We make loading equipment for woodworking machines and sell it through dealers.
They ask for a small three-axis take-out robot that waits beside a machine, reaches in from the side and lifts a light part out.

1. Carry 15 kg, tool included, with the load's centre up to 100 mm from the tool plate.
2. Move the part at least 1000 mm in and out and 240 mm across, at any height from 950 to 1800 mm above the floor.
3. The part sits 200 mm behind an opening 450 mm wide and 200 mm high, with 250 mm free behind it. The pick-up point lies at least 400 mm clear of the robot's stand, feet included.
4. Top speeds: 1000 mm/s in and out, 500 mm/s across, 320 mm/s lifting.
5. Return to a taught point within 2.5 mm.
6. Stand on 0.9 by 1.4 m of concrete floor, which may be drilled. Stay under 2.5 m in every position. Weigh no more than 500 kg.
7. Run from 220 V single phase, 4 kW at most, and air at 0.4 to 0.6 MPa.
8. Take our dealers' tool plates: 12 mm thick, a 16 mm D-hole 14.5 mm across the flat, M16 nuts, two 6 mm vacuum hoses.
9. Loss of power or air must drop neither arm nor part. Stop, reset and isolator are worked from outside the fence, and the gate switch must stop the robot.
10. Work in fine wood dust.
11. Dealers' fitters install and service it with hand tools, using stock wearing parts.
12. We need 120 a year, at a middle price. We are a welding and machining shop. We cannot carry casting patterns or moulds, and our deburring tumbler takes only small pieces.

## Design

**Reaching in without taking the robot in**

The opening settles the layout. A jointed arm with a metre of reach swings its elbow sideways, and 450 mm leaves little room for that. Three straight slides let the arm enter square to the opening, and each axis can be taught by itself.

A straight arm on the end of a slide would put the slide in front of the machine. I crank the arm instead. It runs sideways from the slide, then turns forward, so that only a slim forearm enters. The tool's centre is 800 mm to the side of the slide and 490 mm ahead of the arm. At full reach it is 330 mm past the slide's end plate and about 230 mm past the loop of the slide's cable chain. The forearm is clear of its corner gusset for 310 mm behind the tool, and the part needs 200.

The payload hangs 900 mm from the slide's centre: 147 N × 0.9 m = 132 N m. The hard case is a quick stop while lowering. From 320 mm/s in 6 mm, less 10 ms of delay, that is about 18 m/s², so 15 kg acts as 15 × 28 = 420 N. The forearm, 60 × 40 × 3 mm tube, then sees 420 × 490 / 7,160 = 29 MPa. Strength is no issue; stiffness is. The arm is 100 × 40 × 3 mm tube, and alone it sags about 0.6 mm under the payload (147 × 835³ / 3EI), and its twist lowers the tool by about as much again. A flange and the carriage's outrigger stiffen it for most of its length.

**A tall column on a short cross slide**

The 240 mm across could come from a small slide at the tip, but every kilogram there hangs 0.9 m out. I move the whole column instead, on two size 25 rails on the cabinet's deck. That moves about 236 kg (column 156, lift 45, arm 20, load 15; the first three are estimates), but over a short stroke and at half the long slide's speed.

The column is two 140 × 60 × 6 mm tubes with a 110 mm gap. A closed box would push the lifting screw out in front and the load further forward. Here screw, nut and motor sit in the gap, behind a cover strip.

Along the slide the belt can push with 750 N, 1.77 m above the floor: 860 N m at the saddle. The column's foot is only 290 mm wide, so I add two braces standing 840 mm apart. They fill the cabinet's length, which is why the column travels across it.

Across, a quick stop from 500 mm/s brakes in about 10 mm: 0.5² / 0.02 = 12.5 m/s². Loose, raised and loaded, I estimate that the robot tips at 2.7 m/s². Ballast for that would break the 500 kg limit, so each foot takes three M8 floor anchors.

**Three drives, one motor**

All axes use the same 750 W, 2.39 N m, 3000 rpm servo, so a dealer stocks one.

- Across: a 25 × 10 ball screw, driven 1:1 by a short belt. It gives 2.39 × 2π × 0.9 / 0.01 = 1,352 N; 236 kg at 2 m/s² needs 472 N. 500 mm/s is exactly 3000 rpm.
- Lift: the same drive. 80 kg at 2 m/s² upward needs 945 N. With the carriage high, about 1.1 m of screw turns free below the nut. Taken as simply supported, its 21.4 mm core whirls near 2,100 rpm, and 320 mm/s needs 1,920. That would be above the usual limit of 80% of the whirling speed, but the head's bearing pair holds the screw in line, which raises it 1.56 times. Even over the whole 1.24 m between the bearings, without the nut's help, that gives 2,100 × (1.1 / 1.24)² × 1.56 = 2,580 rpm, of which 1,920 is 74%.
- In and out: a screw 1.4 m long would whirl near 1,300 rpm, and at 10 mm lead 1 m/s needs 6,000. So this axis has a 25 mm steel-cord belt, a 48-tooth pulley and a 10:1 gearbox. It gives 594 N; 35 kg at 4 m/s² needs 140 N. Each strand is tensioned to 750 N and the drive is capped there, so neither goes slack. At rest the two strands put 1.5 kN, and under full pull at most 2.25 kN, on a gearbox shaft rated for 2.5 kN.

A belt lift with a counterweight would be faster, but a broken belt would drop the arm. My brake sits on the lifting screw itself, so once applied it holds even with the motor's belt broken: 4 N m × 2π / 0.01 = 2,500 N against 785 N of weight.

On the lift's four blocks the static tilt is about 320 N m. A quick stop multiplies it by 2.8, which over 105 mm and two rails is 4.3 kN a block. Reach along the slide adds a similar side load. Size 25 blocks are rated above 30 kN static. Elastomer dampers close each stroke, with two small buffers at the top of the lift.

**Making 120 without patterns**

Cabinet, column, braces and arm are S235 tube and plate, sawn or laser-cut and welded. Welding pulls them out of true, so rail seats and shoulders are milled afterwards, each pair in one clamping. The deck's seats for the screw supports are milled in the same clamping as its rail seats.

The slide's beam is a 6063-T6 extrusion, 110 × 100 mm and 1,490 mm long. A welded steel box with walls thick enough for the rails' screws would be heavier, and would warp over that length. At 179 m a year I accept one extrusion die. Carriages and brackets on the lift are mostly 6061-T6, cut and milled from plate or block. Covers are folded sheet. Small cut pieces are tumbled; panels and large plates have their edges broken on the mill.

**Cables, air and stopping**

Drives, PLC and safety relay sit on one plate in the cabinet, cooled through filtered fans and outlets. Cables leave the deck through sealed entries and follow three cable chains to the arm. An air hose takes the same way to two vacuum ejectors under the arm. Their valves are normally open, so the part stays held without power. Without air, a non-return valve keeps the vacuum only as long as the cups seal, so the PLC then lowers the part.

A stop brakes all three drives at once; 0.5 s later the contactors and the brake drop. The controls are in a box on 6 m leads, hung outside the fence. The gate switch enters on two channels.

**Building and servicing**

Weldments are machined and coated first. The screw drives are built on the bench. Column, lift carriage and the finished slide follow, then braces, arm, chains and covers. Each screw's floating housing is tightened last, with the nut run close, so that it finds its own line. Two screws through the slide's far end plate tension the long belt, and a key reaches its clamp through holes in the arm. Without power, a socket through the column's cap winds the lift against its brake.

**Against the brief**

1. Payload 15 kg at 100 mm: strength met by calculation, fatigue open. The slimmest piece is the tool rod. In a quick stop of the lift its M16 thread sees 420 N × 119 mm / 244 mm³ = 205 MPa, and about 240 MPa if the slide stops too, against a yield point of about 750 MPa for quenched and tempered 42CrMo4. But every lift at 2 m/s² loads the thread to 15 × 11.8 × 119 / 244 = 86 MPa, and its life under that, notch included, must be worked out before release.
2. Travel: met, 1,130 mm in and out, 270 across, tool height 892 to 1,870 mm.
3. Opening and clearance: met with the bare tool end, which is 157 mm across, 427 with the full cross stroke. It is 70 mm high, and its vacuum ports end 164 mm beyond the tool's centre, which leaves 86 of the 250 mm for the hoses' bends. A held part takes more width, so inside the opening the PLC limits the cross stroke to what the part leaves free; the fitter enters the part's width and the opening's edges with the taught points. The pick-up point stays 467 mm clear of the feet.
4. Speeds: met in and out, at 2,500 of the motor's 3,000 rpm. Across, the motor reaches the speed at its full rated 3,000 rpm, but the ball nut isn't shown to: 25 mm × 3,000 rpm = 75,000, and many standard nuts stop at 70,000 or less. A screw and nut released for 75,000 must be chosen. Lifting at 320 mm/s is met by calculation, with the screw at no more than 74% of its estimated whirling speed; how smoothly it runs with the carriage high is to be tested.
5. 2.5 mm: to be tested. I estimate the raised column's first mode at only 8 Hz, so the PLC lets it settle before gripping; how long that takes is part of the test.
6. Floor: met, 775 × 1,215 mm with regulator. Height: met, about 2.2 m at the lift's cable loop. Mass: met on an estimate of 395 to 420 kg. The robot must never run unanchored.
7. Supply: power met. The motors total 2.25 kW and the 24 V supply 0.12 kW. The air side is laid out for 0.5 MPa; whether the ejectors still grip the heaviest part at 0.4 has to be worked out, or others chosen.
8. Tool plate and hoses: met. The rod's M16 end is 36 mm long and 14.5 mm across its flat, and takes the 12 mm plate between two 8 mm nuts; the forearm's tip has two ports for 6 mm hose.
9. Safe holding and stops: missed so far. The lift's brake holds by calculation, but porous wood leaks, so the vacuum's holding time without air is open. An air tank with a non-return valve must feed the ejectors until the part is set down; its size has to be worked out. As the vacuum then falls only when the tank is empty, a pressure switch ahead of that valve must tell the PLC to lower the part. The encoder is in the motor, so a lift belt that breaks in motion is not noticed at once. A hollow encoder round the lifting screw, under a taller cap so that the socket still reaches the screw's end, must drop the brake at once when it and the motor's disagree; the arm's fall until then has to be tested. The encoder's seat has to be worked out, and a way for its cable, as all eight ways through the cross slide's chain are taken. The model below has no encoder on the screw, no tank and no pressure switch ahead of it yet, and no robot may ship without them. The two level axes have no holding brake and can be pushed by hand when dead.
10. Dust: to be tested. Wipers, seals, filters and covers are there. Bare slots would let dust into the cabinet whenever its fans stand still, so its two air outlets have the same stock filters as the fans; the drives' cooling has to be checked with them.
11. Service: missed in part. The ball screws' ends are machined to order; would dealers accept screws that we stock ready machined? The strip that the slide's chain wears on is our own part too. A stock polyethylene slide tape along it must take the wear, but glue hardly holds on such tape; which tape stays on, and how long it lasts, has to be found by trial, and the model has none yet. Motors, guides, belts and chains are stock parts.
12. Price: not costed. Milling after welding is the item to watch. No casting patterns or moulds are needed.

design.py (build123d, millimetres) builds the pieces and their assembly, and ends with product, the parts list, where each made piece names the folder of its shop programs. Its other words: bodies: what moves as one, the first standing still; joins: how the copies of a body hold; joints: a tree, each at 0 in the pose drawn; stops: copies that meet at the end of a range; couples: gears, screws, belts and cables; cables: drawn only; order: each copy with the way it comes from, and how far; show: about six seconds of the product at work; carries: the load of its use; yearly: how many are made in a year; spec: the ratings, loads, sizes and flows of such a product; drives: what moves each axis; tools: tool points with their payload; unit: two parts of one bought reducer or screw. Part 1 of 5:

FILE: design.py
"""Three-axis side-entry loading robot: X across the cabinet, Z up the braced column, Y along the belt slide."""

import math
from functools import cache
from itertools import product as combinations

from build123d import *


X, Y, Z = Vector(1, 0, 0), Vector(0, 1, 0), Vector(0, 0, 1)
BOTH = (-1, 1)
CUT = Mode.SUBTRACT

# Metric screws: pitch, clearance hole, head diameter and counterbore of ISO 4762
PITCH = {3: 0.5, 4: 0.7, 5: 0.8, 6: 1, 8: 1.25, 10: 1.5, 12: 1.75, 16: 2}
CLEAR = {3: 3.4, 4: 4.5, 5: 5.5, 6: 6.6, 8: 9, 10: 11, 12: 13.5}
HEAD = {3: 5.5, 4: 7, 5: 8.5, 6: 10, 8: 13, 10: 16, 12: 18}
COUNTERBORE = {4: 8, 5: 10, 6: 11, 8: 15, 10: 18}
LEAD_IN = 0.5
BREAK = 0.3  # cut edges are broken by so much before coating: small pieces in the tumbler, large ones on the mill, open tube ends by hand
DOWEL_D, DOWEL_FIT = 8, 0.02  # a dowel's holes are reamed so much under size in one piece, and over size in the other
COVER_T, BRACKET_T, TAPPED_T = 1.5, 3, 4  # sheet for covers, for brackets, and for what takes an M4 thread

# Travel from the pose as drawn. The PLC works from 0 to WORKING; a limit sensor trips LIMIT_PAST beyond either end, and OVERRUN before the stop.
# From full speed, 10 ms of delay and a quick stop at the drive's torque limit take 15 (X), 6 (Z) and 38 (Y).
WORKING, LIMIT_PAST, OVERRUN = dict(X=270, Z=978, Y=1130), 3, dict(X=17, Z=9, Y=40)
LIMITS = {axis: (-LIMIT_PAST, travel + LIMIT_PAST) for axis, travel in WORKING.items()}
X_RANGE, Z_RANGE, Y_RANGE = ((low - OVERRUN[axis], high + OVERRUN[axis]) for axis, (low, high) in LIMITS.items())

# Stops. A damper takes 30 J in 12 mm, and nothing else meets within that stroke: two for X (43 J at full speed), one for Y (23 J), two under Z (17 J).
# Rising, Z is slowed by its weight, and two small buffers do
DAMPER_D, DAMPER_L, DAMPER_PITCH, BUFFER_D, BUFFER_L = 28, 26, 38, 16, 15

# Cabinet
CAB_W, CAB_L = 520, 1080
POST_W, POST_L, POST_WALL, POST_R, POST_Z = 60, 80, 5, 7.5, 105
POST_X, POST_Y = (CAB_W - POST_W) / 2, (CAB_L - POST_L) / 2
FRAME_TUBE, FRAME_WALL, FRAME_R = 40, 5, 7.5
SILL_Z, FRAME_TOP = 118, 535
FRAME_ZS = (SILL_Z + FRAME_TUBE / 2, FRAME_TOP - FRAME_TUBE / 2)
PANEL_T, PANEL_GAP, PANEL_EDGE, PANEL_HOLE = 2, 1, 14, 6.5
SIDE_SPAN, END_SPAN = CAB_L - 2 * POST_L, CAB_W - 2 * POST_W
FRAME_X, FRAME_Y = CAB_W / 2 - PANEL_T - FRAME_TUBE / 2, CAB_L / 2 - PANEL_T - FRAME_TUBE / 2
FRAME_INSIDE = FRAME_X - FRAME_TUBE / 2
DECK_T, DECK_BACK = 15, 310
DECK_Z = FRAME_TOP + DECK_T
WINDOW_W, WINDOW_H, WINDOW_X, WINDOW_Z = 80, 76, 96, 383
FAN, FAN_T, FAN_PITCH, FILTER_T = 120, 25, 105, 4
BRACKET_OUT, BRACKET_W, BRACKET_BASE, GUSSET_T, GUSSET_H, GUSSET_TIP = 90, 44, 20, 8, 95, 28
FOOT_X, FOOT_Y, FOOT_D, FOOT_PAD, FOOT_H = 320, 506, 135, 12, 158
ANCHOR_PCD, ANCHOR_HOLE = 106, 10  # for three M8 floor anchors a foot
MAT_T, APRON_W, CURL_Y, CURL_R, CURL_ANGLE, CURL_FLAP = 2, 110, -185, 19, 193, 155
REGULATOR_Z, REGULATOR_OUT, REGULATOR_NECK = 433, 45, 38
HOSE_HOLE = (-190, 440)
EARTH_Z, SIDE_EARTH, FAN_EARTH, SWITCH_EARTH = 330, 430, 0, -130  # earth studs, along each panel from its middle
INLET_Z, INLET_XS, BARREL = 210, (130, 50, -30), 22  # mains, host socket, operator box
OUTLET_XS, OUTLET_Z = (-134, -10), 318  # filtered air outlets in the far panel, above the glands

# Operator box with stop, reset and isolator. In use it hangs outside the fence, beside the gate, 1100 above the floor, on leads of 6 m
STATION_AT, STATION, STATION_WALL, STATION_LID, STATION_BOSS, SWITCH_PITCH = (200, 740), (240, 110, 90), 3, 4, 14, 70
PLUG_AT, PLUG_R = (200, 870), 32

# Control plate, in its own frame: u toward the fans, v up
PLATE_W, PLATE_H, PLATE_T, PLATE_Z, UPRIGHT_Y, UPRIGHT_T = 800, 320, TAPPED_T, 328, 385, 8
DRIVE_US, DRIVE_V, RESISTOR_U, MAINS_FILTER_U, DEVICE_PITCH = (330, 250, 170), -10, 100, 40, 180
DIN_L, DIN_U, DIN_VS, DIN_PITCH = 240, -245, (80, -80), 224
IO_BOARD, IO_BOARD_AT, IO_BOARD_PITCH, EARTH_AT = (100, 70), (-60, -80), (90, 60), (-168, -148)
IO_PLUGS = {"supply": (-32, -28), "enable": (-18, -28), "brake": (-4, -28), "fans": (12, -28), "PLC": (-38, 2), "X sensor 1": (-31, 28), "X sensor 2": (-18, 28),
            "X sensor 3": (-5, 28), "Z sensors": (16, 28), "lift": (43, 0)}
STANDOFF, BOARD_T, TERMINAL_H, LUG_T, TOOTHED_T = 10, 1.6, 7, 0.8, 0.6

# Profile guides, sizes 25 and 20: rail width and height, screw, its hole and counterbore, seat height; block width, length, height, gap, hole pitches
GUIDE = {25: dict(w=23, h=22, m=6, hole=7, cbore=11, seat=13, bw=48, bl=84, bh=40, gap=5.5, along=35, across=35, deep=8),
         20: dict(w=20, h=17.5, m=5, hole=6, cbore=9.5, seat=9, bw=44, bl=77.5, bh=30, gap=4.6, along=36, across=32, deep=6)}
RAIL_PITCH = 60  # rails are ordered with their holes within 0.3 of this grid over the whole length
PAD_W, PAD_H, PAD_SHOULDER = 32, 10, 4

# Servo motor, 80 flange
MOTOR, MOTOR_L, MOTOR_FLANGE, SPIGOT, MOTOR_SHAFT, MOTOR_SHAFT_L = 80, 165, 8, 70, 19, 40
MOTOR_BOLT = 90 / 2 * math.cos(math.radians(45))
POWER_PLUG, ENCODER_PLUG = Vector(76, 0, -100), Vector(54, 0, -62)

# Ball screw drive of X and Z, in its own frame: z out through the drive plate, x toward the motor
SCREW_D, LEAD, JOURNAL, SCREW_END = 25, 10, 17, 15
NUT_D, NUT_L, NUT_FLANGE, NUT_FLANGE_T, NUT_FLATS, NUT_PCD = 40, 85, 62, 12, 48, 51  # DIN 69051
BEARING_D, BEARING_W = 40, 12  # 7203 and 6203
HOUSING_W, HOUSING_L, HOUSING_T, HOUSING_BORE, THROAT, HOUSING_BOLTS = 54, 76, 26, 22, 33, (18, 29)
FLOAT_SHOULDER, NIP = 18, 0.3  # the fixed housing stands off its plate by NIP, so that its screws clamp the outer rings
FLOAT_T, FLOAT_HOLE, NUT_PLAY = 22, 8, 1  # the floating housing and the nut find their line with the nut run close, and are tightened then
JOURNAL_PRESS = 0.01  # k6 under the floating bearing
DRIVE_T, FOLD, TENSION, DRIVE_FRONT, SPIGOT_PLAY = 15, 70, 2, 30, 0.2
PULLEY_SEAT, PULLEY_W, FOLD_TEETH, FOLD_BELT_W = 17, 22, 24, 15
BELT_PITCH, BELT_BACK, PITCH_LINE, TOOTH_H, TOOTH_R = 5, 1.7, 0.57, 2.1, 1.5  # HTD 5M
BRAKE_D, BRAKE_T, BRAKE_PCD, BRAKE_PILOT, HUB_D = 76, 32, 62, 40, 30
SHELF_W, SHELF_SPAN, SHELF_H, SHELF_T, SHELF_DOWEL = 112, 80, 37, 10, 6
BRAKE_SEAT = DRIVE_T + SHELF_H
HUB_ZS, HEXAGON, HEXAGON_ZS = (BRAKE_SEAT + 4, BRAKE_SEAT + 24), 12, (BRAKE_SEAT + 27, BRAKE_SEAT + 39)
CLIP_GROOVE, CLIP_SUNK = 1.1, 0.4  # DIN 471
KEY_W, KEY_L, KEYWAY = 5, 16, 3  # DIN 6885

# X axis
COLUMN_X = -90
X_RAIL_Y, X_RAIL_L, X_RAIL_MID, X_RAIL_HOLES, X_BLOCK = 420, 520, 45, 9, 50
SADDLE_Z = DECK_Z + PAD_H + GUIDE[25]["bh"]
SADDLE_PLATE, SADDLE_UNDER, SADDLE_SUNK = 30, 5, 10  # the blocks lie in rebates, SADDLE_UNDER deep
SEAT_DEPTH, SEAT_PLAY, SEAT_RUN_OUT, SEAT_R = 2, 0.1, 10, 8.5  # milled seats in deck and saddle; their walls take the screw's thrust
SADDLE_T, SADDLE_W, SADDLE_L = SADDLE_PLATE - SADDLE_UNDER - SEAT_DEPTH, 200, 960
SADDLE_WAIST, SADDLE_MID, WAIST_END = 130, 145, 320
SADDLE_TOP = SADDLE_Z + SADDLE_T
X_SCREW_Y, X_SCREW_UP, X_NUT, NUT_BLOCK_L = 190, 45, -62, 40
X_SCREW_Z = SADDLE_TOP + X_SCREW_UP
X_BACK = COLUMN_X + SADDLE_WAIST / 2 + X_RANGE[1] + DAMPER_L
X_FRONT = COLUMN_X - SADDLE_WAIST / 2 + X_RANGE[0] - DAMPER_L
X_PLATE_W, X_PLATE_UP, X_PLATE_DOWN = 148, 45, DECK_Z + 2 - X_SCREW_Z  # the plates hang clear of the deck
PEDESTAL, PEDESTAL_H, PEDESTAL_BOLTS, PEDESTAL_TAPS = 60, 43, (14, 46), 18
PEDESTAL_US = (0, X_PLATE_W - PEDESTAL)
X_SENSOR_Y, X_HOME = -40, 15

# Column
COLUMN_FRONT, COLUMN_D, COLUMN_W, COLUMN_TUBE, COLUMN_WALL, COLUMN_R = -150, 140, 230, 60, 6, 9
COLUMN_BACK, COLUMN_MID, TUBE_Y = COLUMN_FRONT + COLUMN_D, COLUMN_FRONT + COLUMN_D / 2, (COLUMN_W - COLUMN_TUBE) / 2
COLUMN_GAP = COLUMN_W - 2 * COLUMN_TUBE
COLUMN_FOOT_T, COLUMN_L, HEAD_T = 18, 1260, 14  # faced after welding
COLUMN_PLATE, COLUMN_SEAT_X = 20, COLUMN_X - SADDLE_W / 2 - 6  # the foot's tongue, beyond the saddle, stays as rolled
COLUMN_Z = SADDLE_TOP + COLUMN_FOOT_T
HEAD_Z = COLUMN_Z + COLUMN_L + HEAD_T
BACK_T, BACK_W, BACK_ZS = 4, 170, (760, 1700)  # cables, and a key for the floating housing, go in below it
CABLE_X, CABLE_WAY_D, SPLITTER_Z, BRAKE_WAY, BRAKE_WAY_D = -55, 46, 930, (FOLD, -47), 10
DUCT_Y, DUCT_ZS, DUCT_W, DUCT_D, DUCT_LIP = -20, (800, 1260), 47, 18, 15
Z_SCREW_X, Z_NUT, YOKE_T, YOKE_W, YOKE_GAP = COLUMN_FRONT + DRIVE_FRONT, 855, 40, 104, 76
Z_RAIL_Y, Z_RAIL_L, Z_RAIL_MID, Z_RAIL_HOLES, Z_BLOCKS = 90, 1210, 1250, 20, (710, 815)
RIB_Y, RIB_T, RIB_OUT, RIB_ZS = 61, 3, 30, (1605, 1850)
Z_HOME = 15
STRIP_X, STRIP_W, STRIP_SIDE, STRIP_TAB = -178, 70, 12, 20
STOP_BAR_T, STOP_BAR_W, STOP_BAR_OUT, STOP_EAR, Z_DAMPER_X = 20, 150, 67, 14, -213
TOP_BUFFER_X, TOP_BUFFER_Y = COLUMN_FRONT - 10, (YOKE_W + YOKE_GAP) / 4  # over the yoke's prongs, close to the stop bar's screws
CAP_FRONT_H, CAP_BACK_H, CAP_R, CAP_W, CAP_SKIRT, CAP_SKIRT_END = 90, 60, 18, 234, 48, -70
CAP_T = 2  # stiff enough for the tumbler
Z_PLATE_XS, CAP_HOLE = (-BRAKE_D / 2 - 1, COLUMN_D - DRIVE_FRONT), 25
CAP_XS = (Z_PLATE_XS[0] - CAP_T, Z_PLATE_XS[1] + CAP_T)
CAP_LEAN = (CAP_FRONT_H - CAP_BACK_H) / (CAP_XS[1] - CAP_XS[0])

# Braces
BRACE_W, BRACE_T, BRACE_WALL, BRACE_R, BRACE_ANGLE = 80, 40, 3, 5, 40
BRACE_Y, KNEE_Z, STRUT_TOP, BRACE_PLATE_T = 420, 1186, 1053, 10
FLANGE_W, FLANGE_H, FLANGE_BOLTS, BRACE_FOOT, BRACE_FOOT_BOLTS = 100, 140, (36, 55), (130, 110), (50, 40)
FLANGE_HOLE, BRACE_FOOT_HOLE, WELD_VENT = 7.5, 12, 14  # the screws' holes are wide, to take up the scatter of welding
FLANGE_Y = COLUMN_W / 2 + BRACE_PLATE_T
SLOPE = math.radians(BRACE_ANGLE)
RAFTER_RUN, STRUT_RUN = BRACE_Y - FLANGE_Y, BRACE_Y - BRACE_W / 2 - FLANGE_Y
FLANGE_ZS = (STRUT_TOP, KNEE_Z + RAFTER_RUN * math.tan(SLOPE))
LEG_Z, KNEE_MITRE = SADDLE_TOP + BRACE_PLATE_T, (90 - BRACE_ANGLE) / 2

# Z carriage, mast and junction box
CARRIAGE_BACK, CARRIAGE_T, BLOCK_SHOULDER = COLUMN_FRONT - PAD_H - GUIDE[25]["bh"], 20, 4
CARRIAGE_FRONT = CARRIAGE_BACK - CARRIAGE_T
CARRIAGE_LOW, CARRIAGE_TOP, CARRIAGE_W, CARRIAGE_YS = COLUMN_Z + DAMPER_L - Z_RANGE[0], 855, 240, (-245, 190)
STOP_BAR_Z = Z_NUT + Z_RANGE[1] + BUFFER_L
MAST_T, MAST_STEM, MAST_BOLT_ZS, MAST_TAB_TOP = 10, 50, (760, 835), 1105
BOX_YS, BOX_ZS, BOX_FRONT, BOX_SCREW_ZS = (-250, -105), (904, 1085), -275, (930, 1060)
BOX_SLOT_Z, BOX_SLOT, BOX_TERMINALS = 928, (54, 26), (-232, 990)

# Y slide; its own frame has x across from the middle and z up from the underside
BEAM_X, BEAM_Z, BEAM_W, BEAM_H, BEAM_YS = -325, 725, 110, 100, (-655, 835)
BEAM_TOP, BEAM_BACK, BEAM_L = BEAM_Z + BEAM_H, BEAM_X + BEAM_W / 2, BEAM_YS[1] - BEAM_YS[0]
BEAM_WALL, BEAM_LAND, BEAM_CORNER, CHANNEL_W, CHANNEL_D = 6, 12, 16, 50, 10
BEAM_SHOULDER, BEAM_STOCK = 3, 1  # milled off the extrusion: the rails' seats beside their shoulders, and the back
Y_RAIL_X, Y_RAIL_L, Y_RAIL_MID, Y_RAIL_HOLES, Y_BLOCK = 40, 1460, 76, 24, 65
END_T, END_TAB_W, STOP_BLOCK_H, Y_DAMPER_UP, DAMPER_LUG = 10, 60, 38, 123, 36
SPACER_W, SPACER_YS, SPACER_BOLTS = 56, (-160, 160, 365), (15, 25)
SPACER_T = CARRIAGE_FRONT - BEAM_BACK
DOWEL_SLOT_L = 10  # the beam hangs on its near dowel by a round hole, and on the far one by a slot along its length
Y_TEETH, Y_BELT_W, Y_PULLEY_W, Y_PULLEY_Y, Y_IDLER_Y, Y_AXIS_UP, GEAR_RATIO = 48, 25, 32, -722, 765, 65, 10
Y_TIP_D = Y_TEETH * BELT_PITCH / math.pi - 2 * PITCH_LINE
BELT_TENSION = 750  # N a strand. The Y drive's torque limit is set to the same pull, so that neither strand goes slack
GEAR_PLATE_X, GEAR_PLATE_T, GEAR_PLATE_L, GEAR_PLATE_ZS, GEARBOX_L, GEAR_SHAFT = 18, 12, 113, (2, 128), 100, 20
HUB_SCREW_Z = 22 - GEARBOX_L
IDLER_TRACK = Y_TIP_D - 2 * TOOTH_H  # smooth: the belt rides on the tips of its teeth, with its back below the flanges
IDLER_W, IDLER_FLANGE, IDLER_BEARING, AXLE_D = 30, 80, (32, 9), 15  # 6002
IDLER_RIM, IDLER_WEB, SLEEVE_D, IDLER_NOTCH = 1.5, 5, 19, (IDLER_W + 8, Y_IDLER_Y - IDLER_FLANGE / 2 - 10)
PRESS = 0.015  # N7 for the idler's bearings; the web between them locates the idler both ways
IDLER_SPAN = IDLER_WEB + 2 * IDLER_BEARING[1]
FORK_W, FORK_GAP, FORK_H, FORK_BACK, FORK_WEB, FORK_NOSE, FORK_R, TENSION_X = 54, IDLER_SPAN + 2 * IDLER_WEB + 0.2, 36, 61, 16, 18, 8.5, 7
TRAY_W, TRAY_H, TRAY_YS, TRAY_BRACKET_YS, GLIDE_T = 38, 18, (-490, 870), (-290, 780), 3
Y_SENSOR, Y_SENSOR_L, Y_SENSOR_OUT, Y_SENSOR_ZS, Y_HOME = 8, 30, 8, (783, 765, 803), 3  # near limit, home, far limit, in the beam's front
Y_VANE_YS, Y_VANE_ZS, Y_STEM_YS, Y_FLAG_FOOT = (-445, -340), (750, 793), (-481, -425), 30  # the vane trips the first two, the stem the third
Y_SENSOR_YS = (Y_VANE_YS[0] + LIMITS["Y"][0], Y_VANE_YS[0] + Y_HOME, Y_STEM_YS[1] + LIMITS["Y"][1])
CLIP_D, CLIP_T, CLIP_W, CLIP_TAB, CLIP_YS, CLIP_Z = 16, 1.5, 12, 15, (-380, -550), 750  # for the Y motor's cables
GUIDE_W, GUIDE_T, GUIDE_TOP, GUARD_T, GUARD_XS, GUARD_YS = 160, 8, 1036, 4, (-262, -150), (210, 510)

# Y carriage and arm
ARM_Y, SLIDER_T, SLIDER_W, SLIDER_L, OUTRIGGER_X = -495, 15, 130, 220, -800
SLIDER_Z = BEAM_TOP + GUIDE[20]["bh"]
SLIDER_TOP = SLIDER_Z + SLIDER_T
OUTRIGGER_Z = SLIDER_Z - BLOCK_SHOULDER
GROOVES, GROOVE_W, GROOVE_D = 16, 3.2, 2.2  # eight teeth of each end of the belt
ANCHOR_W, ANCHOR_H, ANCHOR_LUG, CLAMP_W, CLAMP_L, CLAMP_T, CLAMP_BOLTS = 30, 22, 48, 46, 86, 8, (18, 18)
ANCHOR_YS = (BEAM_YS[0] + DAMPER_L - Y_RANGE[0] - ARM_Y, SLIDER_L / 2)
STOP_BLOCK_Y = ARM_Y + ANCHOR_YS[1] + Y_RANGE[1] + DAMPER_L
ARM_XS, ARM_W, ARM_H, ARM_WALL, ARM_R, ARM_CAP_T, TIP_CAP_T = (-1065, -285), 100, 40, 3, 5, 3, 12
ARM_FLANGE_W, ARM_FLANGE_T, ARM_BOLT_Y, ARM_BOLT_X, ARM_BOLT_PITCH, ARM_DOWEL_X = 148, 5, 63, -780, 52, -415
ARM_Z = SLIDER_TOP + ARM_FLANGE_T + ARM_H / 2
FOREARM_W, FOREARM_END, ARM_GUSSET, ARM_GUSSET_T = 60, 195, (250, 180), 4
FOREARM_X, FOREARM_Y = ARM_XS[0] + FOREARM_W / 2, ARM_Y + ARM_W / 2
TOOL_Y, TOOL_DROP, TOOL_D, TOOL_XS, CROSS_BLOCK = 45, 3, 16, (-1143, -986), ((-16, 26), 25, 16)
TOOL_END_L, TOOL_FLAT, TOOL_PLATE, TOOL_REACH = 36, 14.5, 12, 100  # the tool's plate has a D-hole; the load's centre lies up to TOOL_REACH from it
TOOL_THREAD_L, ROD_PLAY, COLLAR_T, ROD_PIN, ROD_SLOT = 18, 0.04, 5, 4, 6
ROD_SLEEVE_D, ROD_SLEEVE_L = 22, FOREARM_W + 14
TOOL_L, COLLAR_Z = TOOL_XS[1] - TOOL_XS[0], FOREARM_X - ROD_SLEEVE_L / 2 - TOOL_XS[0]
CROSS_X, CROSS_D, CROSS_L, CROSS_OFFSET, CROSS_TILT = -1098, 8, 76, 14, 28
TOOL_BOARD, TOOL_BOARD_PITCH, TOOL_BOX, TOOL_BOX_X, TOOL_BOX_UP = (54, 48), (46, 40), (62, 52, 26), -470, 8
TOOL_PLUGS = {"trunk": (0, -TOOL_BOX_UP), "ejector 1": (13, 6), "ejector 2": (-13, 6)}
EJECTOR_X, EJECTOR_Y, EJECTOR_ZS, EJECTOR_T, VALVE_BRACKET = -510, -540, (811, 834), 18, (72, 52, 30)
ROOT_SLOT, ROOT_DROP = (28, 12), 10  # low and narrow, so that hose and cable stay 13 under the junction cover
HOSE_WAY_X, HOSE_WAY_D, LEAD_WAY_D, HAND_HOLE_X, HAND_HOLE, KEY_HOLE = -560, 25, 14, -1030, 40, 5.5
PORT_D, PORT_L, PORT_PITCH, TIP_CAP_PLAY = 14, 16, 24, 0.3

# Cable chains: link height and pitch, thickness of plates and feet
CHAIN_H, CHAIN_PITCH, CHAIN_WALL, CHAIN_FOOT, CHAIN_FOOT_L, COMB_L = 35, 30, 1.6, 5, 30, 14
LANE, LAYER = 10, 5  # cables lie side by side, and in the X chain in two layers
X_CHAIN_Y, X_CHAIN_R, X_CHAIN_W, X_CHAIN_BEND, X_CHAIN_ENDS = -335, 60, 50, 200, (140, 10)
Z_CHAIN_Y, Z_CHAIN_R, Z_CHAIN_W, Z_CHAIN_BEND, Z_CHAIN_ENDS = -185, 95, 50, 1586, (1442, 1040)
Y_CHAIN_X, Y_CHAIN_R, Y_CHAIN_W, Y_CHAIN_BEND, Y_CHAIN_ENDS = -240, 63, 32, 300, (-415, -148)
X_CHAIN_PARTED, Z_CHAIN_PARTED, Y_CHAIN_PARTED = 2, 4, 2  # the pin between the anchored links and the towed ones
CHAIN_RISE = CHAIN_FOOT + CHAIN_H / 2
X_CHAIN_Z, Y_CHAIN_Z, Z_CHAIN_X = DECK_Z + CHAIN_RISE + X_CHAIN_R, SLIDER_TOP - CHAIN_RISE + Y_CHAIN_R, COLUMN_BACK - CHAIN_RISE - Z_CHAIN_R
X_GUIDE_XS, X_GUIDE_H, X_GUIDE_T = (-105, 320), 81, 6
GUIDE_PAD = (30, 60, 8)
X_GUIDE_Z = X_CHAIN_Z + X_CHAIN_R - CHAIN_RISE - X_GUIDE_T
Y_SHELF_Z = Y_CHAIN_Z + Y_CHAIN_R - CHAIN_RISE
DECK_SLOT_X, DECK_SLOT, DECK_HOLES, DECK_HOLE_D = 70, (40, 50), ((150, 338), (70, 95)), 32
ENTRY_XS, ENTRY_W, ENTRY_H, ENTRY_WALL, ENTRY_SEAL, ENTRY_FOOT = (-26, 44), 62, 38, 3, 8, 4

# Proximity sensor and its flag
SENSOR, SENSOR_L, SENSOR_HOLES, SENSOR_GAP = 18, 36, (-23, -33), 3
FLAG_W, FLAG_FOOT, FLAG_FACE, FLAG_Y = 36, 26, 18, 135  # the flag covers a limit sensor until its damper is fully squeezed
FLAG_H, Z_FLAG_Z = SADDLE_Z - SADDLE_UNDER - DECK_Z - SENSOR_GAP, CARRIAGE_TOP - FLAG_W / 2
X_SENSOR_XS, Z_SENSOR_ZS = ((flag - FLAG_W / 2 + LIMITS[axis][0], flag + FLAG_W / 2 + home, flag + FLAG_W / 2 + LIMITS[axis][1])  # limit, home, limit
                            for axis, flag, home in (("X", COLUMN_X, X_HOME), ("Z", Z_FLAG_Z, Z_HOME)))


# ---------------------------------------------------------------- Places and features

def place(origin, up=Z, x=None):
    return Location(Plane(origin, x_dir=x or (Y if abs(up.X) > 0.9 else X), z_dir=up))


def grid(xs, ys, zs):
    return [Vector(p) for p in combinations(*(v if isinstance(v, (tuple, list)) else (v,) for v in (xs, ys, zs)))]


def pair(half, middle=0):
    return (middle - half, middle + half)


def row(count, pitch, middle=0):
    return [middle + (k - (count - 1) / 2) * pitch for k in range(count)]


def seats(points, up, frame=Location()):
    return [frame * place(p, up) for p in points]


def shifted(points, *by):
    return [p + Vector(*by) for p in points]


def block(xs, ys, zs, mode=Mode.ADD):
    with Locations((sum(xs) / 2, sum(ys) / 2, sum(zs) / 2)):
        Box(abs(xs[1] - xs[0]), abs(ys[1] - ys[0]), abs(zs[1] - zs[0]), mode=mode)


def rod(points, way, d, length, mode=Mode.ADD):
    with Locations(*seats(points, way)):
        Cylinder(d / 2, length, align=(Align.CENTER, Align.CENTER, Align.MIN), mode=mode)


def cone(points, way, d, to_d, length, mode=Mode.ADD):
    with Locations(*seats(points, way)):
        Cone(d / 2, to_d / 2, length, align=(Align.CENTER, Align.CENTER, Align.MIN), mode=mode)


def holes(points, face, d, depth):
    """Holes that start at the points, in a face that looks along face."""
    rod(points, -face, d, depth, CUT)


def bore(points, face, d, depth):
    """A fitting bore with its lead-in."""
    holes(points, face, d, depth)
    cone(points, -face, d + 2 * LEAD_IN, d, LEAD_IN, CUT)


def tapped(points, face, m, depth):
    """Blind tapped holes: the core drill goes three pitches past the thread."""
    core, drilled = m - PITCH[m], depth + 3 * PITCH[m]
    holes(points, face, m, depth)
    holes(points, face, core, drilled)
    cone([p - face * drilled for p in points], -face, core, 0, core / 2 / math.tan(math.radians(59)), CUT)


def sunk(m):
    return m + 0.6


def counterbored(points, face, m, thickness, depth=None):
    holes(points, face, CLEAR[m], thickness)
    holes(points, face, COUNTERBORE[m], depth or sunk(m))


def slab(corners, plane, thickness, radius=0, mode=Mode.ADD):
    """An outline with rounded corners, extruded from the plane."""
    with BuildSketch(plane) as outline:
        Polygon(*corners, align=None)
        if radius:
            fillet(outline.vertices(), radius)
    extrude(outline.sketch, thickness, dir=plane.z_dir, mode=mode)


def slot_radius(size):
    return min(8, min(size) / 2 - 1)


def cable_slot(size, plane, depth):
    slab(rectangle(pair(size[0] / 2), pair(size[1] / 2)), plane, depth, slot_radius(size), CUT)


def seat(length, width, plane):
    """A milled seat with its floor on the plane: close on the length, and running out past the width."""
    slab(rectangle(pair((length + SEAT_PLAY) / 2), pair(width / 2 + SEAT_RUN_OUT)), plane, SEAT_DEPTH, SEAT_R, CUT)


def rectangle(us, vs):
    return [(us[0], vs[0]), (us[1], vs[0]), (us[1], vs[1]), (us[0], vs[1])]


def mirrored(half):
    """A closed outline from its half, mirrored about v = 0."""
    return [*half, *((u, -v) for u, v in reversed(half))]


def turned(profile, mode=Mode.ADD):
    """A profile of (radius, z), revolved about z."""
    with BuildSketch(Plane.XZ) as section:
        Polygon(*profile, align=None)
    revolve(section.sketch, Axis.Z, mode=mode)


def tube(w, h, wall, radius, length, start=0, end=0):
    """Rectangular tube from z = 0 to length; start and end are its mitres, which rise with x."""
    with BuildSketch(Plane.XY.offset(-w)) as section:
        RectangleRounded(w, h, radius)
        RectangleRounded(w - 2 * wall, h - 2 * wall, radius - wall, mode=CUT)
    extrude(section.sketch, length + 2 * w)
    split(bisect_by=Plane(Vector(), z_dir=Z.rotate(Axis.Y, -start)), keep=Keep.TOP)
    split(bisect_by=Plane(Z * length, z_dir=Z.rotate(Axis.Y, -end)), keep=Keep.BOTTOM)


def flange(corner, out, up, width, height, t):
    """A right-angle bend of radius t and its flange. corner: the middle of the edge where the outer faces would meet."""
    with BuildSketch(Plane(corner, x_dir=out, z_dir=out.cross(up))) as section:
        with Locations((-2 * t, 2 * t)):
            Circle(2 * t)
            Circle(t, mode=CUT)
            Rectangle(2 * t, 2 * t, align=(Align.MIN, Align.MAX), mode=Mode.INTERSECT)
        with Locations((0, 2 * t)):
            Rectangle(t, height - 2 * t, align=(Align.MAX, Align.MIN))
    extrude(section.sketch, width / 2, both=True)


# ---------------------------------------------------------------- Frames of the main groups

CONTROL = place((FRAME_INSIDE - PLATE_T, 0, PLATE_Z), -X, -Y)
X_DRIVE, X_FLOAT = place((X_BACK, X_SCREW_Y, X_SCREW_Z), X), place((X_FRONT, X_SCREW_Y, X_SCREW_Z), X)
Z_DRIVE, Z_FLOAT = place((Z_SCREW_X, 0, HEAD_Z)), place((Z_SCREW_X, 0, COLUMN_Z))
FLOAT_HOUSINGS = (X_FLOAT * Rot(0, 0, 90), Z_FLOAT)
BRAKE = Z_DRIVE * Pos(0, 0, BRAKE_SEAT)
CAP, CAP_PLUG = Z_DRIVE * Pos(0, 0, DRIVE_T), place(Z * (CAP_FRONT_H + CAP_XS[0] * CAP_LEAN), Z + X * CAP_LEAN, Y)
X_NUT_AT, Z_NUT_AT = place((X_NUT, X_SCREW_Y, X_SCREW_Z), X), place((Z_SCREW_X, 0, Z_NUT))
X_GUIDE = Pos(COLUMN_X, BRACE_W / 2 - BRACE_Y + GUIDE_PAD[2], X_GUIDE_Z)
GUIDE_PAD_AT = X_GUIDE * place(Z * (X_GUIDE_T + X_GUIDE_H / 2), Y)
SADDLE = Pos(COLUMN_X, 0, SADDLE_Z)
COLUMN = Pos(COLUMN_MID, 0, COLUMN_Z)
BRACES = (Pos(COLUMN_X, 0, 0) * Rot(0, 0, 180), Pos(COLUMN_X, 0, 0))
CARRIAGE = Pos(CARRIAGE_BACK, 0, CARRIAGE_LOW)
BEAM = Pos(BEAM_X, 0, BEAM_Z)
Y_DRIVE = BEAM * place((GEAR_PLATE_X + GEAR_PLATE_T, Y_PULLEY_Y, Y_AXIS_UP), -X, Z)
Y_MOTOR = Y_DRIVE * Pos(0, 0, -GEARBOX_L)
FORK = BEAM * Pos(0, Y_IDLER_Y, Y_AXIS_UP)
SLIDER = Pos(BEAM_X, ARM_Y, SLIDER_Z)
X_CHAIN = place((X_CHAIN_BEND, X_CHAIN_Y, X_CHAIN_Z), -Y, X)
Z_CHAIN = place((Z_CHAIN_X, Z_CHAIN_Y, Z_CHAIN_BEND), -Y, Z)
Y_CHAIN = place((Y_CHAIN_X, Y_CHAIN_BEND, Y_CHAIN_Z), X, Y)
REGULATOR = Pos(-POST_X, -CAB_L / 2 - REGULATOR_OUT, REGULATOR_Z)
TOOL = place((TOOL_XS[0], TOOL_Y, ARM_Z - TOOL_DROP), X)
CROSS = place((CROSS_X, TOOL_Y, ARM_Z - TOOL_DROP), X, (-Y).rotate(Axis.X, -CROSS_TILT))
TOOL_BOX_AT = place((TOOL_BOX_X, ARM_Y - ARM_W / 2, ARM_Z + TOOL_BOX_UP), -Y)
X_FLAG = place((COLUMN_X, X_SENSOR_Y - SENSOR_GAP - BRACKET_T, SADDLE_Z - SADDLE_UNDER), -Z, Y)
Z_FLAG = place((CARRIAGE_BACK, FLAG_Y, Z_FLAG_Z), X, Y)
Y_FLAG = Pos(BEAM_X - SLIDER_W / 2, 0, OUTRIGGER_Z)
X_SENSORS = [place((x, X_SENSOR_Y, DECK_Z), Z, -Y) for x in X_SENSOR_XS]
Z_SENSORS = [place((CARRIAGE_BACK + FLAG_H + SENSOR_GAP, COLUMN_W / 2, z), Y, -X) for z in Z_SENSOR_ZS]
Y_SENSORS = [place((BEAM_X - BEAM_W / 2, y, z), -X) for y, z in zip(Y_SENSOR_YS, Y_SENSOR_ZS)]
ENTRIES = [Pos(DECK_SLOT_X, X_CHAIN_Y, DECK_Z), Pos(*DECK_HOLES[0], DECK_Z), place((*DECK_HOLES[1], DECK_Z), Z, -Y)]
BACK = Pos(COLUMN_BACK, 0, BACK_ZS[0])
DUCT = Pos(COLUMN_BACK + BACK_T, DUCT_Y, sum(DUCT_ZS) / 2)
OPERATOR_BOX = Pos(*STATION_AT, 0)


def seen(points, frame, other=Location()):
    """Points of one frame, as they lie in another."""
    return [(other.inverse() * frame * Pos(p)).position for p in points]


# ---------------------------------------------------------------- Hole patterns that two pieces share

def panel_holes(span):
    return pair(span / 2 - PANEL_EDGE)


def panel_screws(span):
    return grid(panel_holes(span), 0, [z - SILL_Z for z in FRAME_ZS])


def block_holes(size, z=0):
    return grid(pair(GUIDE[size]["along"] / 2), pair(GUIDE[size]["across"] / 2), z)


def chain_holes(radius, runs, width, end, z=0):
    """The two screws of a chain's foot, in the chain's frame; end 0 or 1; z: the face across the run."""
    return grid(CHAIN_FOOT_L / 2 - runs[end], BOTH[end] * radius + z, pair(width / 2 - 9))


X_RUNS, Z_RUNS, Y_RUNS = ([bend - end for end in ends] for bend, ends in ((X_CHAIN_BEND, X_CHAIN_ENDS), (Z_CHAIN_BEND, Z_CHAIN_ENDS), (Y_CHAIN_BEND, Y_CHAIN_ENDS)))
X_CHAIN_TAPS, X_CHAIN_HOLES = (seen(chain_holes(X_CHAIN_R, X_RUNS, X_CHAIN_W, end, -CHAIN_RISE), X_CHAIN) for end in (0, 1))
Z_CHAIN_TAPS, Z_CHAIN_HOLES = (seen(chain_holes(Z_CHAIN_R, Z_RUNS, Z_CHAIN_W, end, -CHAIN_RISE), Z_CHAIN) for end in (0, 1))
Y_CHAIN_TAPS, Y_CHAIN_HOLES = (seen(chain_holes(Y_CHAIN_R, Y_RUNS, Y_CHAIN_W, end, -BOTH[end] * CHAIN_RISE), Y_CHAIN) for end in (0, 1))

X_RAILS = [place((X_RAIL_MID, side * X_RAIL_Y, DECK_Z + PAD_H)) for side in BOTH]
Z_RAILS = [place((COLUMN_FRONT - PAD_H, side * Z_RAIL_Y, Z_RAIL_MID), -X, side * Z) for side in BOTH]
Y_RAILS = [place((BEAM_X + side * Y_RAIL_X, Y_RAIL_MID, BEAM_TOP), Z, Y) for side in BOTH]
X_BLOCKS = [place((COLUMN_X + end * X_BLOCK, side * X_RAIL_Y, DECK_Z + PAD_H), Z, end * X) for side in BOTH for end in BOTH]
Z_BLOCK_AT = [place((COLUMN_FRONT - PAD_H, side * Z_RAIL_Y, z), -X, Z) for side in BOTH for z in Z_BLOCKS]
Y_BLOCKS = [place((BEAM_X + side * Y_RAIL_X, ARM_Y + end * Y_BLOCK, BEAM_TOP), Z, end * Y) for side in BOTH for end in BOTH]
X_BLOCK_HOLES = [p for at in X_BLOCKS for p in seen(block_holes(25, GUIDE[25]["bh"] + SADDLE_T), at, SADDLE)]
Z_BLOCK_HOLES = [p for at in Z_BLOCK_AT for p in seen(block_holes(25, GUIDE[25]["bh"] + CARRIAGE_T), at, CARRIAGE)]
Y_BLOCK_HOLES = [p for at in Y_BLOCKS for p in seen(block_holes(20, GUIDE[20]["bh"] + SLIDER_T), at, SLIDER)]

PEDESTALS = [*(place((X_BACK, X_SCREW_Y + u, DECK_Z - SEAT_DEPTH), Z, -X) for u in PEDESTAL_US), place((X_FRONT, X_SCREW_Y, DECK_Z - SEAT_DEPTH))]
PEDESTAL_SEATS = [(Vector(X_BACK - PEDESTAL / 2, X_SCREW_Y + sum(PEDESTAL_US) / 2, DECK_T - SEAT_DEPTH), X_PLATE_W), (Vector(X_FRONT + PEDESTAL / 2, X_SCREW_Y, DECK_T - SEAT_DEPTH), PEDESTAL)]
NUT_BLOCK_SEAT = Vector(X_NUT - NUT_BLOCK_L / 2 - COLUMN_X, X_SCREW_Y, SADDLE_T)
SADDLE_BANDS = [(-SADDLE_L / 2, BRACE_FOOT[1] / 2 + 2 - BRACE_Y), pair(SADDLE_MID + 2), (BRACE_Y - BRACE_FOOT[1] / 2 - 2, SADDLE_L / 2)]  # under braces and column
SADDLE_REBATES = [(-SADDLE_L / 2, GUIDE[25]["bw"] / 2 - X_RAIL_Y), (X_RAIL_Y - GUIDE[25]["bw"] / 2 - 2, SADDLE_L / 2)]  # the near blocks lie against their shoulder
SADDLE_CLAMPS = grid(pair(45), pair(280), SADDLE_T + SEAT_DEPTH)
CARRIAGE_SEATS = [(CARRIAGE_YS[0], -CARRIAGE_W / 2 - 4), (-Z_RAIL_Y - GUIDE[25]["bw"] / 2, CARRIAGE_YS[1])]
ENTRY_HOLES = grid(0, pair(ENTRY_W / 2 + 6), 0)
PEDESTAL_HOLES = grid(PEDESTAL_BOLTS, 0, PEDESTAL_H)
PEDESTAL_THREADS = grid(0, pair(PEDESTAL_TAPS), PEDESTAL_H / 2)
HOUSING_HOLES = grid(pair(HOUSING_BOLTS[0]), pair(HOUSING_BOLTS[1]), 0)
MOTOR_HOLES = grid(pair(MOTOR_BOLT), pair(MOTOR_BOLT), 0)
NUT_HOLES = [(Y * NUT_PCD / 2).rotate(Axis.Z, turn + step) for turn in (0, 180) for step in (-45, 0, 45)]
BRAKE_HOLES = [(X * BRAKE_PCD / 2).rotate(Axis.Z, turn) for turn in range(0, 360, 90)]
BRAKE_SHELF_BOLTS, BRAKE_SHELF_DOWELS = (grid(xs, pair((SHELF_W + SHELF_SPAN) / 4), 0) for xs in (pair(22), 0))
NUT_BLOCK_HOLES = grid(pair(18), -X_SCREW_UP, pair(11, -NUT_BLOCK_L / 2))
YOKE_HOLES = grid(CARRIAGE_BACK - Z_SCREW_X, pair((YOKE_W + YOKE_GAP) / 4), pair(10, -YOKE_T / 2))
X_DAMPERS = grid(pair(DAMPER_PITCH / 2, 4), SADDLE_Z - SADDLE_UNDER + SADDLE_PLATE / 2 - X_SCREW_Z, 0)
Z_DAMPERS = grid(Z_DAMPER_X, pair(DAMPER_PITCH / 2), COLUMN_Z)
SENSOR_TAPS = grid(SENSOR_HOLES, 0, 0)
FLAG_HOLES = grid(FLAG_FOOT - 9, pair(6), 0)
COLUMN_BOLTS = grid(row(4, 50, COLUMN_X - COLUMN_MID), pair(SADDLE_MID - 14), 0)
HEAD_BOLTS = grid(pair(55), pair(TUBE_Y - 10), HEAD_Z - COLUMN_Z)
COLUMN_DOWELS, HEAD_DOWELS = grid(COLUMN_X - COLUMN_MID, pair(SADDLE_MID - 14), -COLUMN_FOOT_T), grid(0, pair(TUBE_Y - 10), HEAD_Z - COLUMN_Z)
DUCT_BOLTS = grid(0, pair((DUCT_W + DUCT_LIP) / 2 + 1), pair((DUCT_ZS[1] - DUCT_ZS[0]) / 2 - 30))
CAP_BOLTS = [grid(x, pair(47), DRIVE_T / 2) for x in Z_PLATE_XS]
STOP_BAR_BOLTS = grid(COLUMN_FRONT, pair(TUBE_Y + 3), STOP_BAR_Z + STOP_BAR_T / 2)
STRIP_BOLTS = [grid(STRIP_X - STRIP_TAB + 8, pair(22), z) for z in (COLUMN_Z, STOP_BAR_Z)]
FLANGE_HOLES = grid(pair(FLANGE_BOLTS[0]), pair(FLANGE_BOLTS[1]), 0)
BRACE_FOOT_HOLES = grid(pair(BRACE_FOOT_BOLTS[0]), pair(BRACE_FOOT_BOLTS[1]), 0)
BRACE_FEET = [at * Pos(0, BRACE_Y, SADDLE_TOP) for at in BRACES]
FLANGES = [at * place((0, COLUMN_W / 2, z), Y) for at in BRACES for z in FLANGE_ZS]
RAFTER_WAY, RAFTER_OUT = (-Y).rotate(Axis.X, -BRACE_ANGLE), Z.rotate(Axis.X, -BRACE_ANGLE)
LEG, RAFTER = place((0, BRACE_Y, LEG_Z), Z, Y), place((0, BRACE_Y, KNEE_Z), RAFTER_WAY, RAFTER_OUT)
X_GUIDE_BOLTS = grid(0, pair(20), 0)
TOP_BUFFERS = grid(TOP_BUFFER_X, pair(TOP_BUFFER_Y), STOP_BAR_Z)
Z_PLATE_BOLTS = grid(COLUMN_BACK, -TUBE_Y - 12, (Z_CHAIN_ENDS[0] + 10, Z_CHAIN_ENDS[0] + 50))
SPLITTER_BOLTS = grid(COLUMN_BACK, 20, pair(40, SPLITTER_Z))
MAST_BOLTS = grid(CARRIAGE_BACK, CARRIAGE_YS[0] + MAST_STEM / 2, MAST_BOLT_ZS)
BOX_BOLTS = [grid(CARRIAGE_BACK + MAST_T / 2, BOX_YS[0], BOX_SCREW_ZS), grid(CARRIAGE_BACK + MAST_T / 2, BOX_YS[1], BOX_SCREW_ZS[1])]
TERMINAL_BOLTS = grid(CARRIAGE_BACK, BOX_TERMINALS[0], pair(45, BOX_TERMINALS[1]))
SHELF_BOLTS = grid(CARRIAGE_BACK, pair(11, Y_CHAIN_ENDS[1] + 19), Y_SHELF_Z - 20)
SPACERS = [Pos(BEAM_BACK, y, BEAM_Z + BEAM_H / 2) for y in SPACER_YS]
SPACER_HOLES = grid(SPACER_T, pair(SPACER_BOLTS[0]), pair(SPACER_BOLTS[1]))
SPACER_DOWEL = Vector(0, 0, SPACER_BOLTS[1])
Y_LEAD_WAYS = [Vector(BEAM_BACK, sum(Y_SENSOR_YS[:2]) / 2, sum(Y_SENSOR_ZS[:2]) / 2), Vector(BEAM_BACK, Y_SENSOR_YS[2], Y_SENSOR_ZS[2])]
BEAM_DOWEL_HOLE, BEAM_DOWEL_SLOT = (seen([SPACER_DOWEL], at, BEAM)[0] for at in SPACERS[:2])
TRAY_TAP = Vector(Y_CHAIN_X - BEAM_BACK, 0, 0)
TRAY_BRACKETS = [Pos(BEAM_BACK, y, BEAM_TOP) for y in TRAY_BRACKET_YS]
TRAY_BRACKET_HOLES = grid(0, pair(10), -24)
TRAY_BOLT_YS = sorted((*SPACER_YS, *TRAY_BRACKET_YS))
GUARD_BOLTS = grid(CARRIAGE_FRONT + GUIDE_T / 2, pair(55, SPACER_YS[2]), GUIDE_TOP)
END_HOLES = [*grid(pair(Y_RAIL_X), 0, BEAM_H - BEAM_LAND / 2), *grid(pair((BEAM_W - BEAM_CORNER) / 2), 0, BEAM_CORNER / 2)]
GEAR_PLATE_BOLTS = grid(GEAR_PLATE_X + GEAR_PLATE_T / 2, 0, (25, 72))
STOP_BLOCK_BOLTS = grid(pair(18), 0, Y_DAMPER_UP)
TENSION_BOLTS = grid(pair(TENSION_X), 0, Y_AXIS_UP)
TENSION_LOCKS = grid(0, 0, pair(12, Y_AXIS_UP))
CLIPS, CLIP_HOLE = [place((BEAM_BACK, y, CLIP_Z), X) for y in CLIP_YS], Y * CLIP_TAB
COVER_BOLTS = [(Vector(GEAR_PLATE_X + GEAR_PLATE_T / 2, -END_T - GEAR_PLATE_L, Y_AXIS_UP), -Y), (Vector(GEAR_PLATE_X + GEAR_PLATE_T / 2, -END_T - 50, GEAR_PLATE_ZS[0]), -Z)]
GUARD_SIDE_BOLTS = [(Vector(-DRIVE_FRONT, 0, DRIVE_T / 2), -X), (Vector(X_PLATE_W - DRIVE_FRONT, 0, DRIVE_T / 2), X)]
ANCHOR_BOLTS = grid(0, (*pair(40), *pair(78)), 0)
CLAMP_HOLES = grid(pair(CLAMP_BOLTS[0]), pair(CLAMP_BOLTS[1]), 0)
ANCHOR_DROP = SLIDER_Z - BEAM_Z - Y_AXIS_UP - Y_TIP_D / 2 - BELT_BACK
ARM_BOLT_XS = [*(ARM_BOLT_X + k * ARM_BOLT_PITCH - BEAM_X for k in range(6)), 0]
ARM_BOLTS = [*grid(ARM_BOLT_XS, -ARM_BOLT_Y, SLIDER_T), *grid(ARM_BOLT_XS[1:], ARM_BOLT_Y, SLIDER_T)]
ARM_DOWELS = grid(ARM_DOWEL_X - BEAM_X, pair(ARM_BOLT_Y), SLIDER_T)
DRIVER_BOLTS = grid((10, 45), SLIDER_L / 2 - 9, SLIDER_T)
VALVE_BRACKET_BOLTS = grid(pair(22, EJECTOR_X - BEAM_X), EJECTOR_Y - ARM_Y + VALVE_BRACKET[2] - 9, -BLOCK_SHOULDER)
Y_FLAG_BOLTS = grid(12 - Y_FLAG_FOOT, pair(11, Y_STEM_YS[0] + 22), 0)
TIP_CAP_BOLTS, PORTS = grid(pair(18), ARM_H / 2, TIP_CAP_T / 2), grid(pair(PORT_PITCH / 2), 0, TIP_CAP_T)
HAND_HOLE_AT = Vector(HAND_HOLE_X, ARM_Y, SLIDER_TOP)
EJECTOR_HOLES = grid(pair(14), 0, 0)
EJECTORS = [place((EJECTOR_X, EJECTOR_Y + BRACKET_T, z), Y) for z in EJECTOR_ZS]
TOOL_BOX_BOLTS = grid(pair(14), -TOOL_BOX_UP, 0)
TOOL_BOARD_HOLES = grid(pair(TOOL_BOARD_PITCH[0] / 2), pair(TOOL_BOARD_PITCH[1] / 2), 0)
IO_BOARD_HOLES = grid(pair(IO_BOARD_PITCH[0] / 2), pair(IO_BOARD_PITCH[1] / 2), 0)
REGULATOR_BOLTS = grid(pair(17), REGULATOR_OUT, 22)
PLATE_BOLTS = grid(pair(UPRIGHT_Y), pair(PLATE_H / 2 - 20), 0)
DEVICE_BOLTS = [*grid((*DRIVE_US, RESISTOR_U, MAINS_FILTER_U), pair(DEVICE_PITCH / 2, DRIVE_V), 0)]
DIN_BOLTS = grid(pair(DIN_PITCH / 2, DIN_U), DIN_VS, 0)
PANELS = [place((-CAB_W / 2, 0, SILL_Z), Z, -Y), place((CAB_W / 2, 0, SILL_Z), Z, Y), place((0, -CAB_L / 2, SILL_Z)), place((0, CAB_L / 2, SILL_Z), Z, -X)]
EARTH_SEATS = [place((FRAME_INSIDE, SIDE_SPAN / 2 - 35, FRAME_ZS[0]), -X, -Y), CONTROL * Pos(*EARTH_AT, 0),
               *(at * place((u, PANEL_T, EARTH_Z - SILL_Z), Y) for at, u in zip(PANELS, (SIDE_EARTH, SIDE_EARTH, FAN_EARTH, SWITCH_EARTH)))]
FANS = [place((side * WINDOW_X, PANEL_T - CAB_L / 2, WINDOW_Z), Y) for side in BOTH]
OUTLETS = [place((x, CAB_L / 2 - PANEL_T, OUTLET_Z), -Y) for x in OUTLET_XS]
PAN_CLAMPS = grid(pair(FRAME_X - 8), pair(SIDE_SPAN / 2 - 30), PANEL_T)
FAN_HOLES = grid(pair(FAN_PITCH / 2), pair(FAN_PITCH / 2), 0)
SWITCHES = [OPERATOR_BOX * Pos(x, 0, STATION[2] + STATION_LID) for x in row(3, SWITCH_PITCH)]

STATION_GLANDS = [OPERATOR_BOX * place((x, side * STATION[1] / 2, STATION[2] / 2), side * Y) for x, side in ((SWITCH_PITCH, 1), (SWITCH_PITCH, -1), (-SWITCH_PITCH, -1))]
STATION_BOLTS = grid(pair((STATION[0] - STATION_BOSS) / 2), pair((STATION[1] - STATION_BOSS) / 2), STATION[2])
INLETS = [place((x, CAB_L / 2, INLET_Z), Y) for x in INLET_XS]


# ---------------------------------------------------------------- Cabinet

def make_post():
    with BuildPart() as post:
        tube(POST_W, POST_L, POST_WALL, POST_R, FRAME_TOP - POST_Z)
        chamfer(post.faces().sort_by(Axis.Z)[0].edges(), BREAK)  # the lower end stays open
    return post.part


def make_air_post():
    with BuildPart() as post:
        add(make_post())
        holes(seen(REGULATOR_BOLTS, REGULATOR, Pos(-POST_X, -POST_Y, POST_Z)), -Y, 5, POST_WALL)
    return post.part


def frame_rail(span):
    with BuildPart() as rail:
        tube(FRAME_TUBE, FRAME_TUBE, FRAME_WALL, FRAME_R, span)
        holes(grid(FRAME_TUBE / 2, 0, [span / 2 + u for u in panel_holes(span)]), X, 5, FRAME_WALL)
    return rail.part


def make_side_rail():
    return frame_rail(SIDE_SPAN)


def make_earth_rail():
    with BuildPart() as rail:
        add(make_side_rail())
        holes(grid(-FRAME_TUBE / 2, 0, SIDE_SPAN / 2 + EARTH_SEATS[0].position.Y), -X, 5, FRAME_WALL)
    return rail.part


def make_end_rail():
    return frame_rail(END_SPAN)


def make_cross_member():  # under each X rail
    with BuildPart() as member:
        tube(FRAME_TUBE, FRAME_TUBE, FRAME_WALL, FRAME_R, 2 * FRAME_INSIDE)
        holes(grid(FRAME_TUBE / 2, 0, FRAME_INSIDE), X, 7, FRAME_WALL)  # vent for welding
    return member.part


def make_upright():  # carries the control plate
    half = (FRAME_ZS[1] - FRAME_ZS[0] - FRAME_TUBE) / 2
    with BuildPart() as upright:
        block((0, UPRIGHT_T), pair(15), pair(half))
        holes(grid(0, 0, pair(PLATE_H / 2 - 20, PLATE_Z - sum(FRAME_ZS) / 2)), -X, 6, UPRIGHT_T)
    return upright.part


def make_floor_pan():
    x, y, notch_x, notch_y = FRAME_X + 5, FRAME_Y + 5, END_SPAN / 2 - PANEL_GAP, SIDE_SPAN / 2 - PANEL_GAP
    with BuildPart() as pan:
        slab(mirrored([(x, notch_y), (notch_x, notch_y), (notch_x, y), (-notch_x, y), (-notch_x, notch_y), (-x, notch_y)]), Plane.XY, PANEL_T, 3)
        holes(grid(*HOSE_HOLE, PANEL_T), Z, LEAD_WAY_D, PANEL_T)
        holes(PAN_CLAMPS, Z, PANEL_HOLE, PANEL_T)  # hold it on the mill; the sills close them
    return pan.part


def make_deck():
    deck_at = Pos(0, 0, FRAME_TOP)
    with BuildPart() as deck:
        slab(rectangle((-CAB_W / 2, DECK_BACK), pair(CAB_L / 2)), Plane.XY, DECK_T, POST_R)
        cable_slot(DECK_SLOT, Plane((DECK_SLOT_X, X_CHAIN_Y, 0)), DECK_T)  # cable ways
        holes([Vector(x, y, DECK_T) for x, y in DECK_HOLES], Z, DECK_HOLE_D, DECK_T)
        tapped([p for at in ENTRIES for p in seen(ENTRY_HOLES, at, deck_at)], Z, 4, 8)
        for middle, width in PEDESTAL_SEATS:  # milled together with the rails' seats
            seat(PEDESTAL, width, Plane(middle))
        holes([p for at in PEDESTALS for p in seen(shifted(PEDESTAL_HOLES, 0, 0, -PEDESTAL_H), at, deck_at)], Z, 10, DECK_T)
        holes(seen(X_CHAIN_TAPS, Location(), deck_at), Z, CLEAR[4], DECK_T)
        tapped([p for at in X_SENSORS for p in seen(SENSOR_TAPS, at, deck_at)], Z, 3, 9)
    return deck.part


def make_foot_plate():
    with BuildPart() as plate:
        block((0, BRACKET_OUT), pair(BRACKET_W / 2), (0, BRACKET_BASE))
        holes(grid(FOOT_X - CAB_W / 2, 0, BRACKET_BASE), Z, 17.5, BRACKET_BASE)
    return plate.part


def make_foot_gusset():
    with BuildPart() as gusset:
        slab([(0, 0), (BRACKET_OUT, 0), (BRACKET_OUT, GUSSET_TIP), (GUSSET_T, GUSSET_H), (0, GUSSET_H)], Plane.XZ.offset(-GUSSET_T / 2), GUSSET_T)
    return gusset.part


def panel(span, earth):
    """A panel's blank with its four screw holes: outer face at y = 0, lower edge at z = 0."""
    slab(rectangle(pair(span / 2 - PANEL_GAP), (0, FRAME_TOP - SILL_Z - PANEL_GAP)), Plane.XZ.offset(-PANEL_T), PANEL_T, 2)
    holes(panel_screws(span), -Y, PANEL_HOLE, PANEL_T)
    holes(grid(earth, 0, EARTH_Z - SILL_Z), -Y, 5, PANEL_T)  # flush earth stud


def make_side_panel():
    with BuildPart() as side:
        panel(SIDE_SPAN, SIDE_EARTH)
    return side.part


def make_fan_panel():
    with BuildPart() as end:
        panel(END_SPAN, FAN_EARTH)
        for side in BOTH:
            slab(rectangle(pair(WINDOW_W / 2, side * WINDOW_X), pair(WINDOW_H / 2, WINDOW_Z - SILL_Z)), Plane.XZ.offset(-PANEL_T), PANEL_T, 2, CUT)
        holes([p for at in FANS for p in seen(FAN_HOLES, at, Pos(0, -CAB_L / 2, SILL_Z))], Y, 4, PANEL_T)  # flush studs
    return end.part


def make_switch_panel():
    with BuildPart() as end:
        panel(END_SPAN, SWITCH_EARTH)
        holes(grid([-x for x in INLET_XS], 0, INLET_Z - SILL_Z), -Y, BARREL + 0.5, PANEL_T)
        for x in OUTLET_XS:  # outlets for the cooling air, as large as the fans' windows
            slab(rectangle(pair(WINDOW_W / 2, -x), pair(WINDOW_H / 2, OUTLET_Z - SILL_Z)), Plane.XZ.offset(-PANEL_T), PANEL_T, 2, CUT)
        holes([p for at in OUTLETS for p in seen(FAN_HOLES, at, PANELS[3])], Y, 4, PANEL_T)  # flush studs
    return end.part


def make_deck_mat():
    """Rubber mat on the near end of the deck; its dust apron is curled back on itself."""
    front, near, pad = 0, 0, CAB_L / 2 - X_RAIL_Y
    neck, curl = X_RAIL_MID - X_RAIL_L / 2 + CAB_W / 2 - 6, CURL_Y + CAB_L / 2
    with BuildPart() as mat:
        slab([(front, near), (DECK_BACK + CAB_W / 2, near), (DECK_BACK + CAB_W / 2, pad - 22), (neck, pad - 22), (neck, pad + 22),
              (APRON_W, pad + 22), (APRON_W, curl), (front, curl)], Plane.XY, MAT_T)
        about = Axis((0, curl, CURL_R + MAT_T), X)
        with BuildSketch(Plane.XZ.offset(-curl)) as section:
            Rectangle(APRON_W, MAT_T, align=Align.MIN)
        revolve(axis=about, revolution_arc=CURL_ANGLE)
        extrude(section.sketch.rotate(about, CURL_ANGLE), CURL_FLAP, dir=Y.rotate(Axis.X, CURL_ANGLE))
    return mat.part


def make_regulator_bracket():
    t = BRACKET_T
    with BuildPart() as bracket:
        block(pair(27), (-27, REGULATOR_OUT - 2 * t), (0, t))
        flange(Y * REGULATOR_OUT, Y, Z, 54, 31, t)
        holes(grid(0, 0, t), Z, REGULATOR_NECK + 0.5, t)
        holes(REGULATOR_BOLTS, Y, CLEAR[5], t)
    return bracket.part


def make_control_plate():
    with BuildPart() as plate:
        slab(rectangle(pair(PLATE_W / 2), pair(PLATE_H / 2)), Plane.XY.offset(-PLATE_T), PLATE_T, 5)
        holes(PLATE_BOLTS, Z, 7, PLATE_T)
        holes([*DEVICE_BOLTS, *DIN_BOLTS], Z, 4, PLATE_T)
        holes(grid(*EARTH_AT, 0), Z, 5, PLATE_T)
        holes(shifted(IO_BOARD_HOLES, *IO_BOARD_AT), Z, 4.2, PLATE_T)
    return plate.part
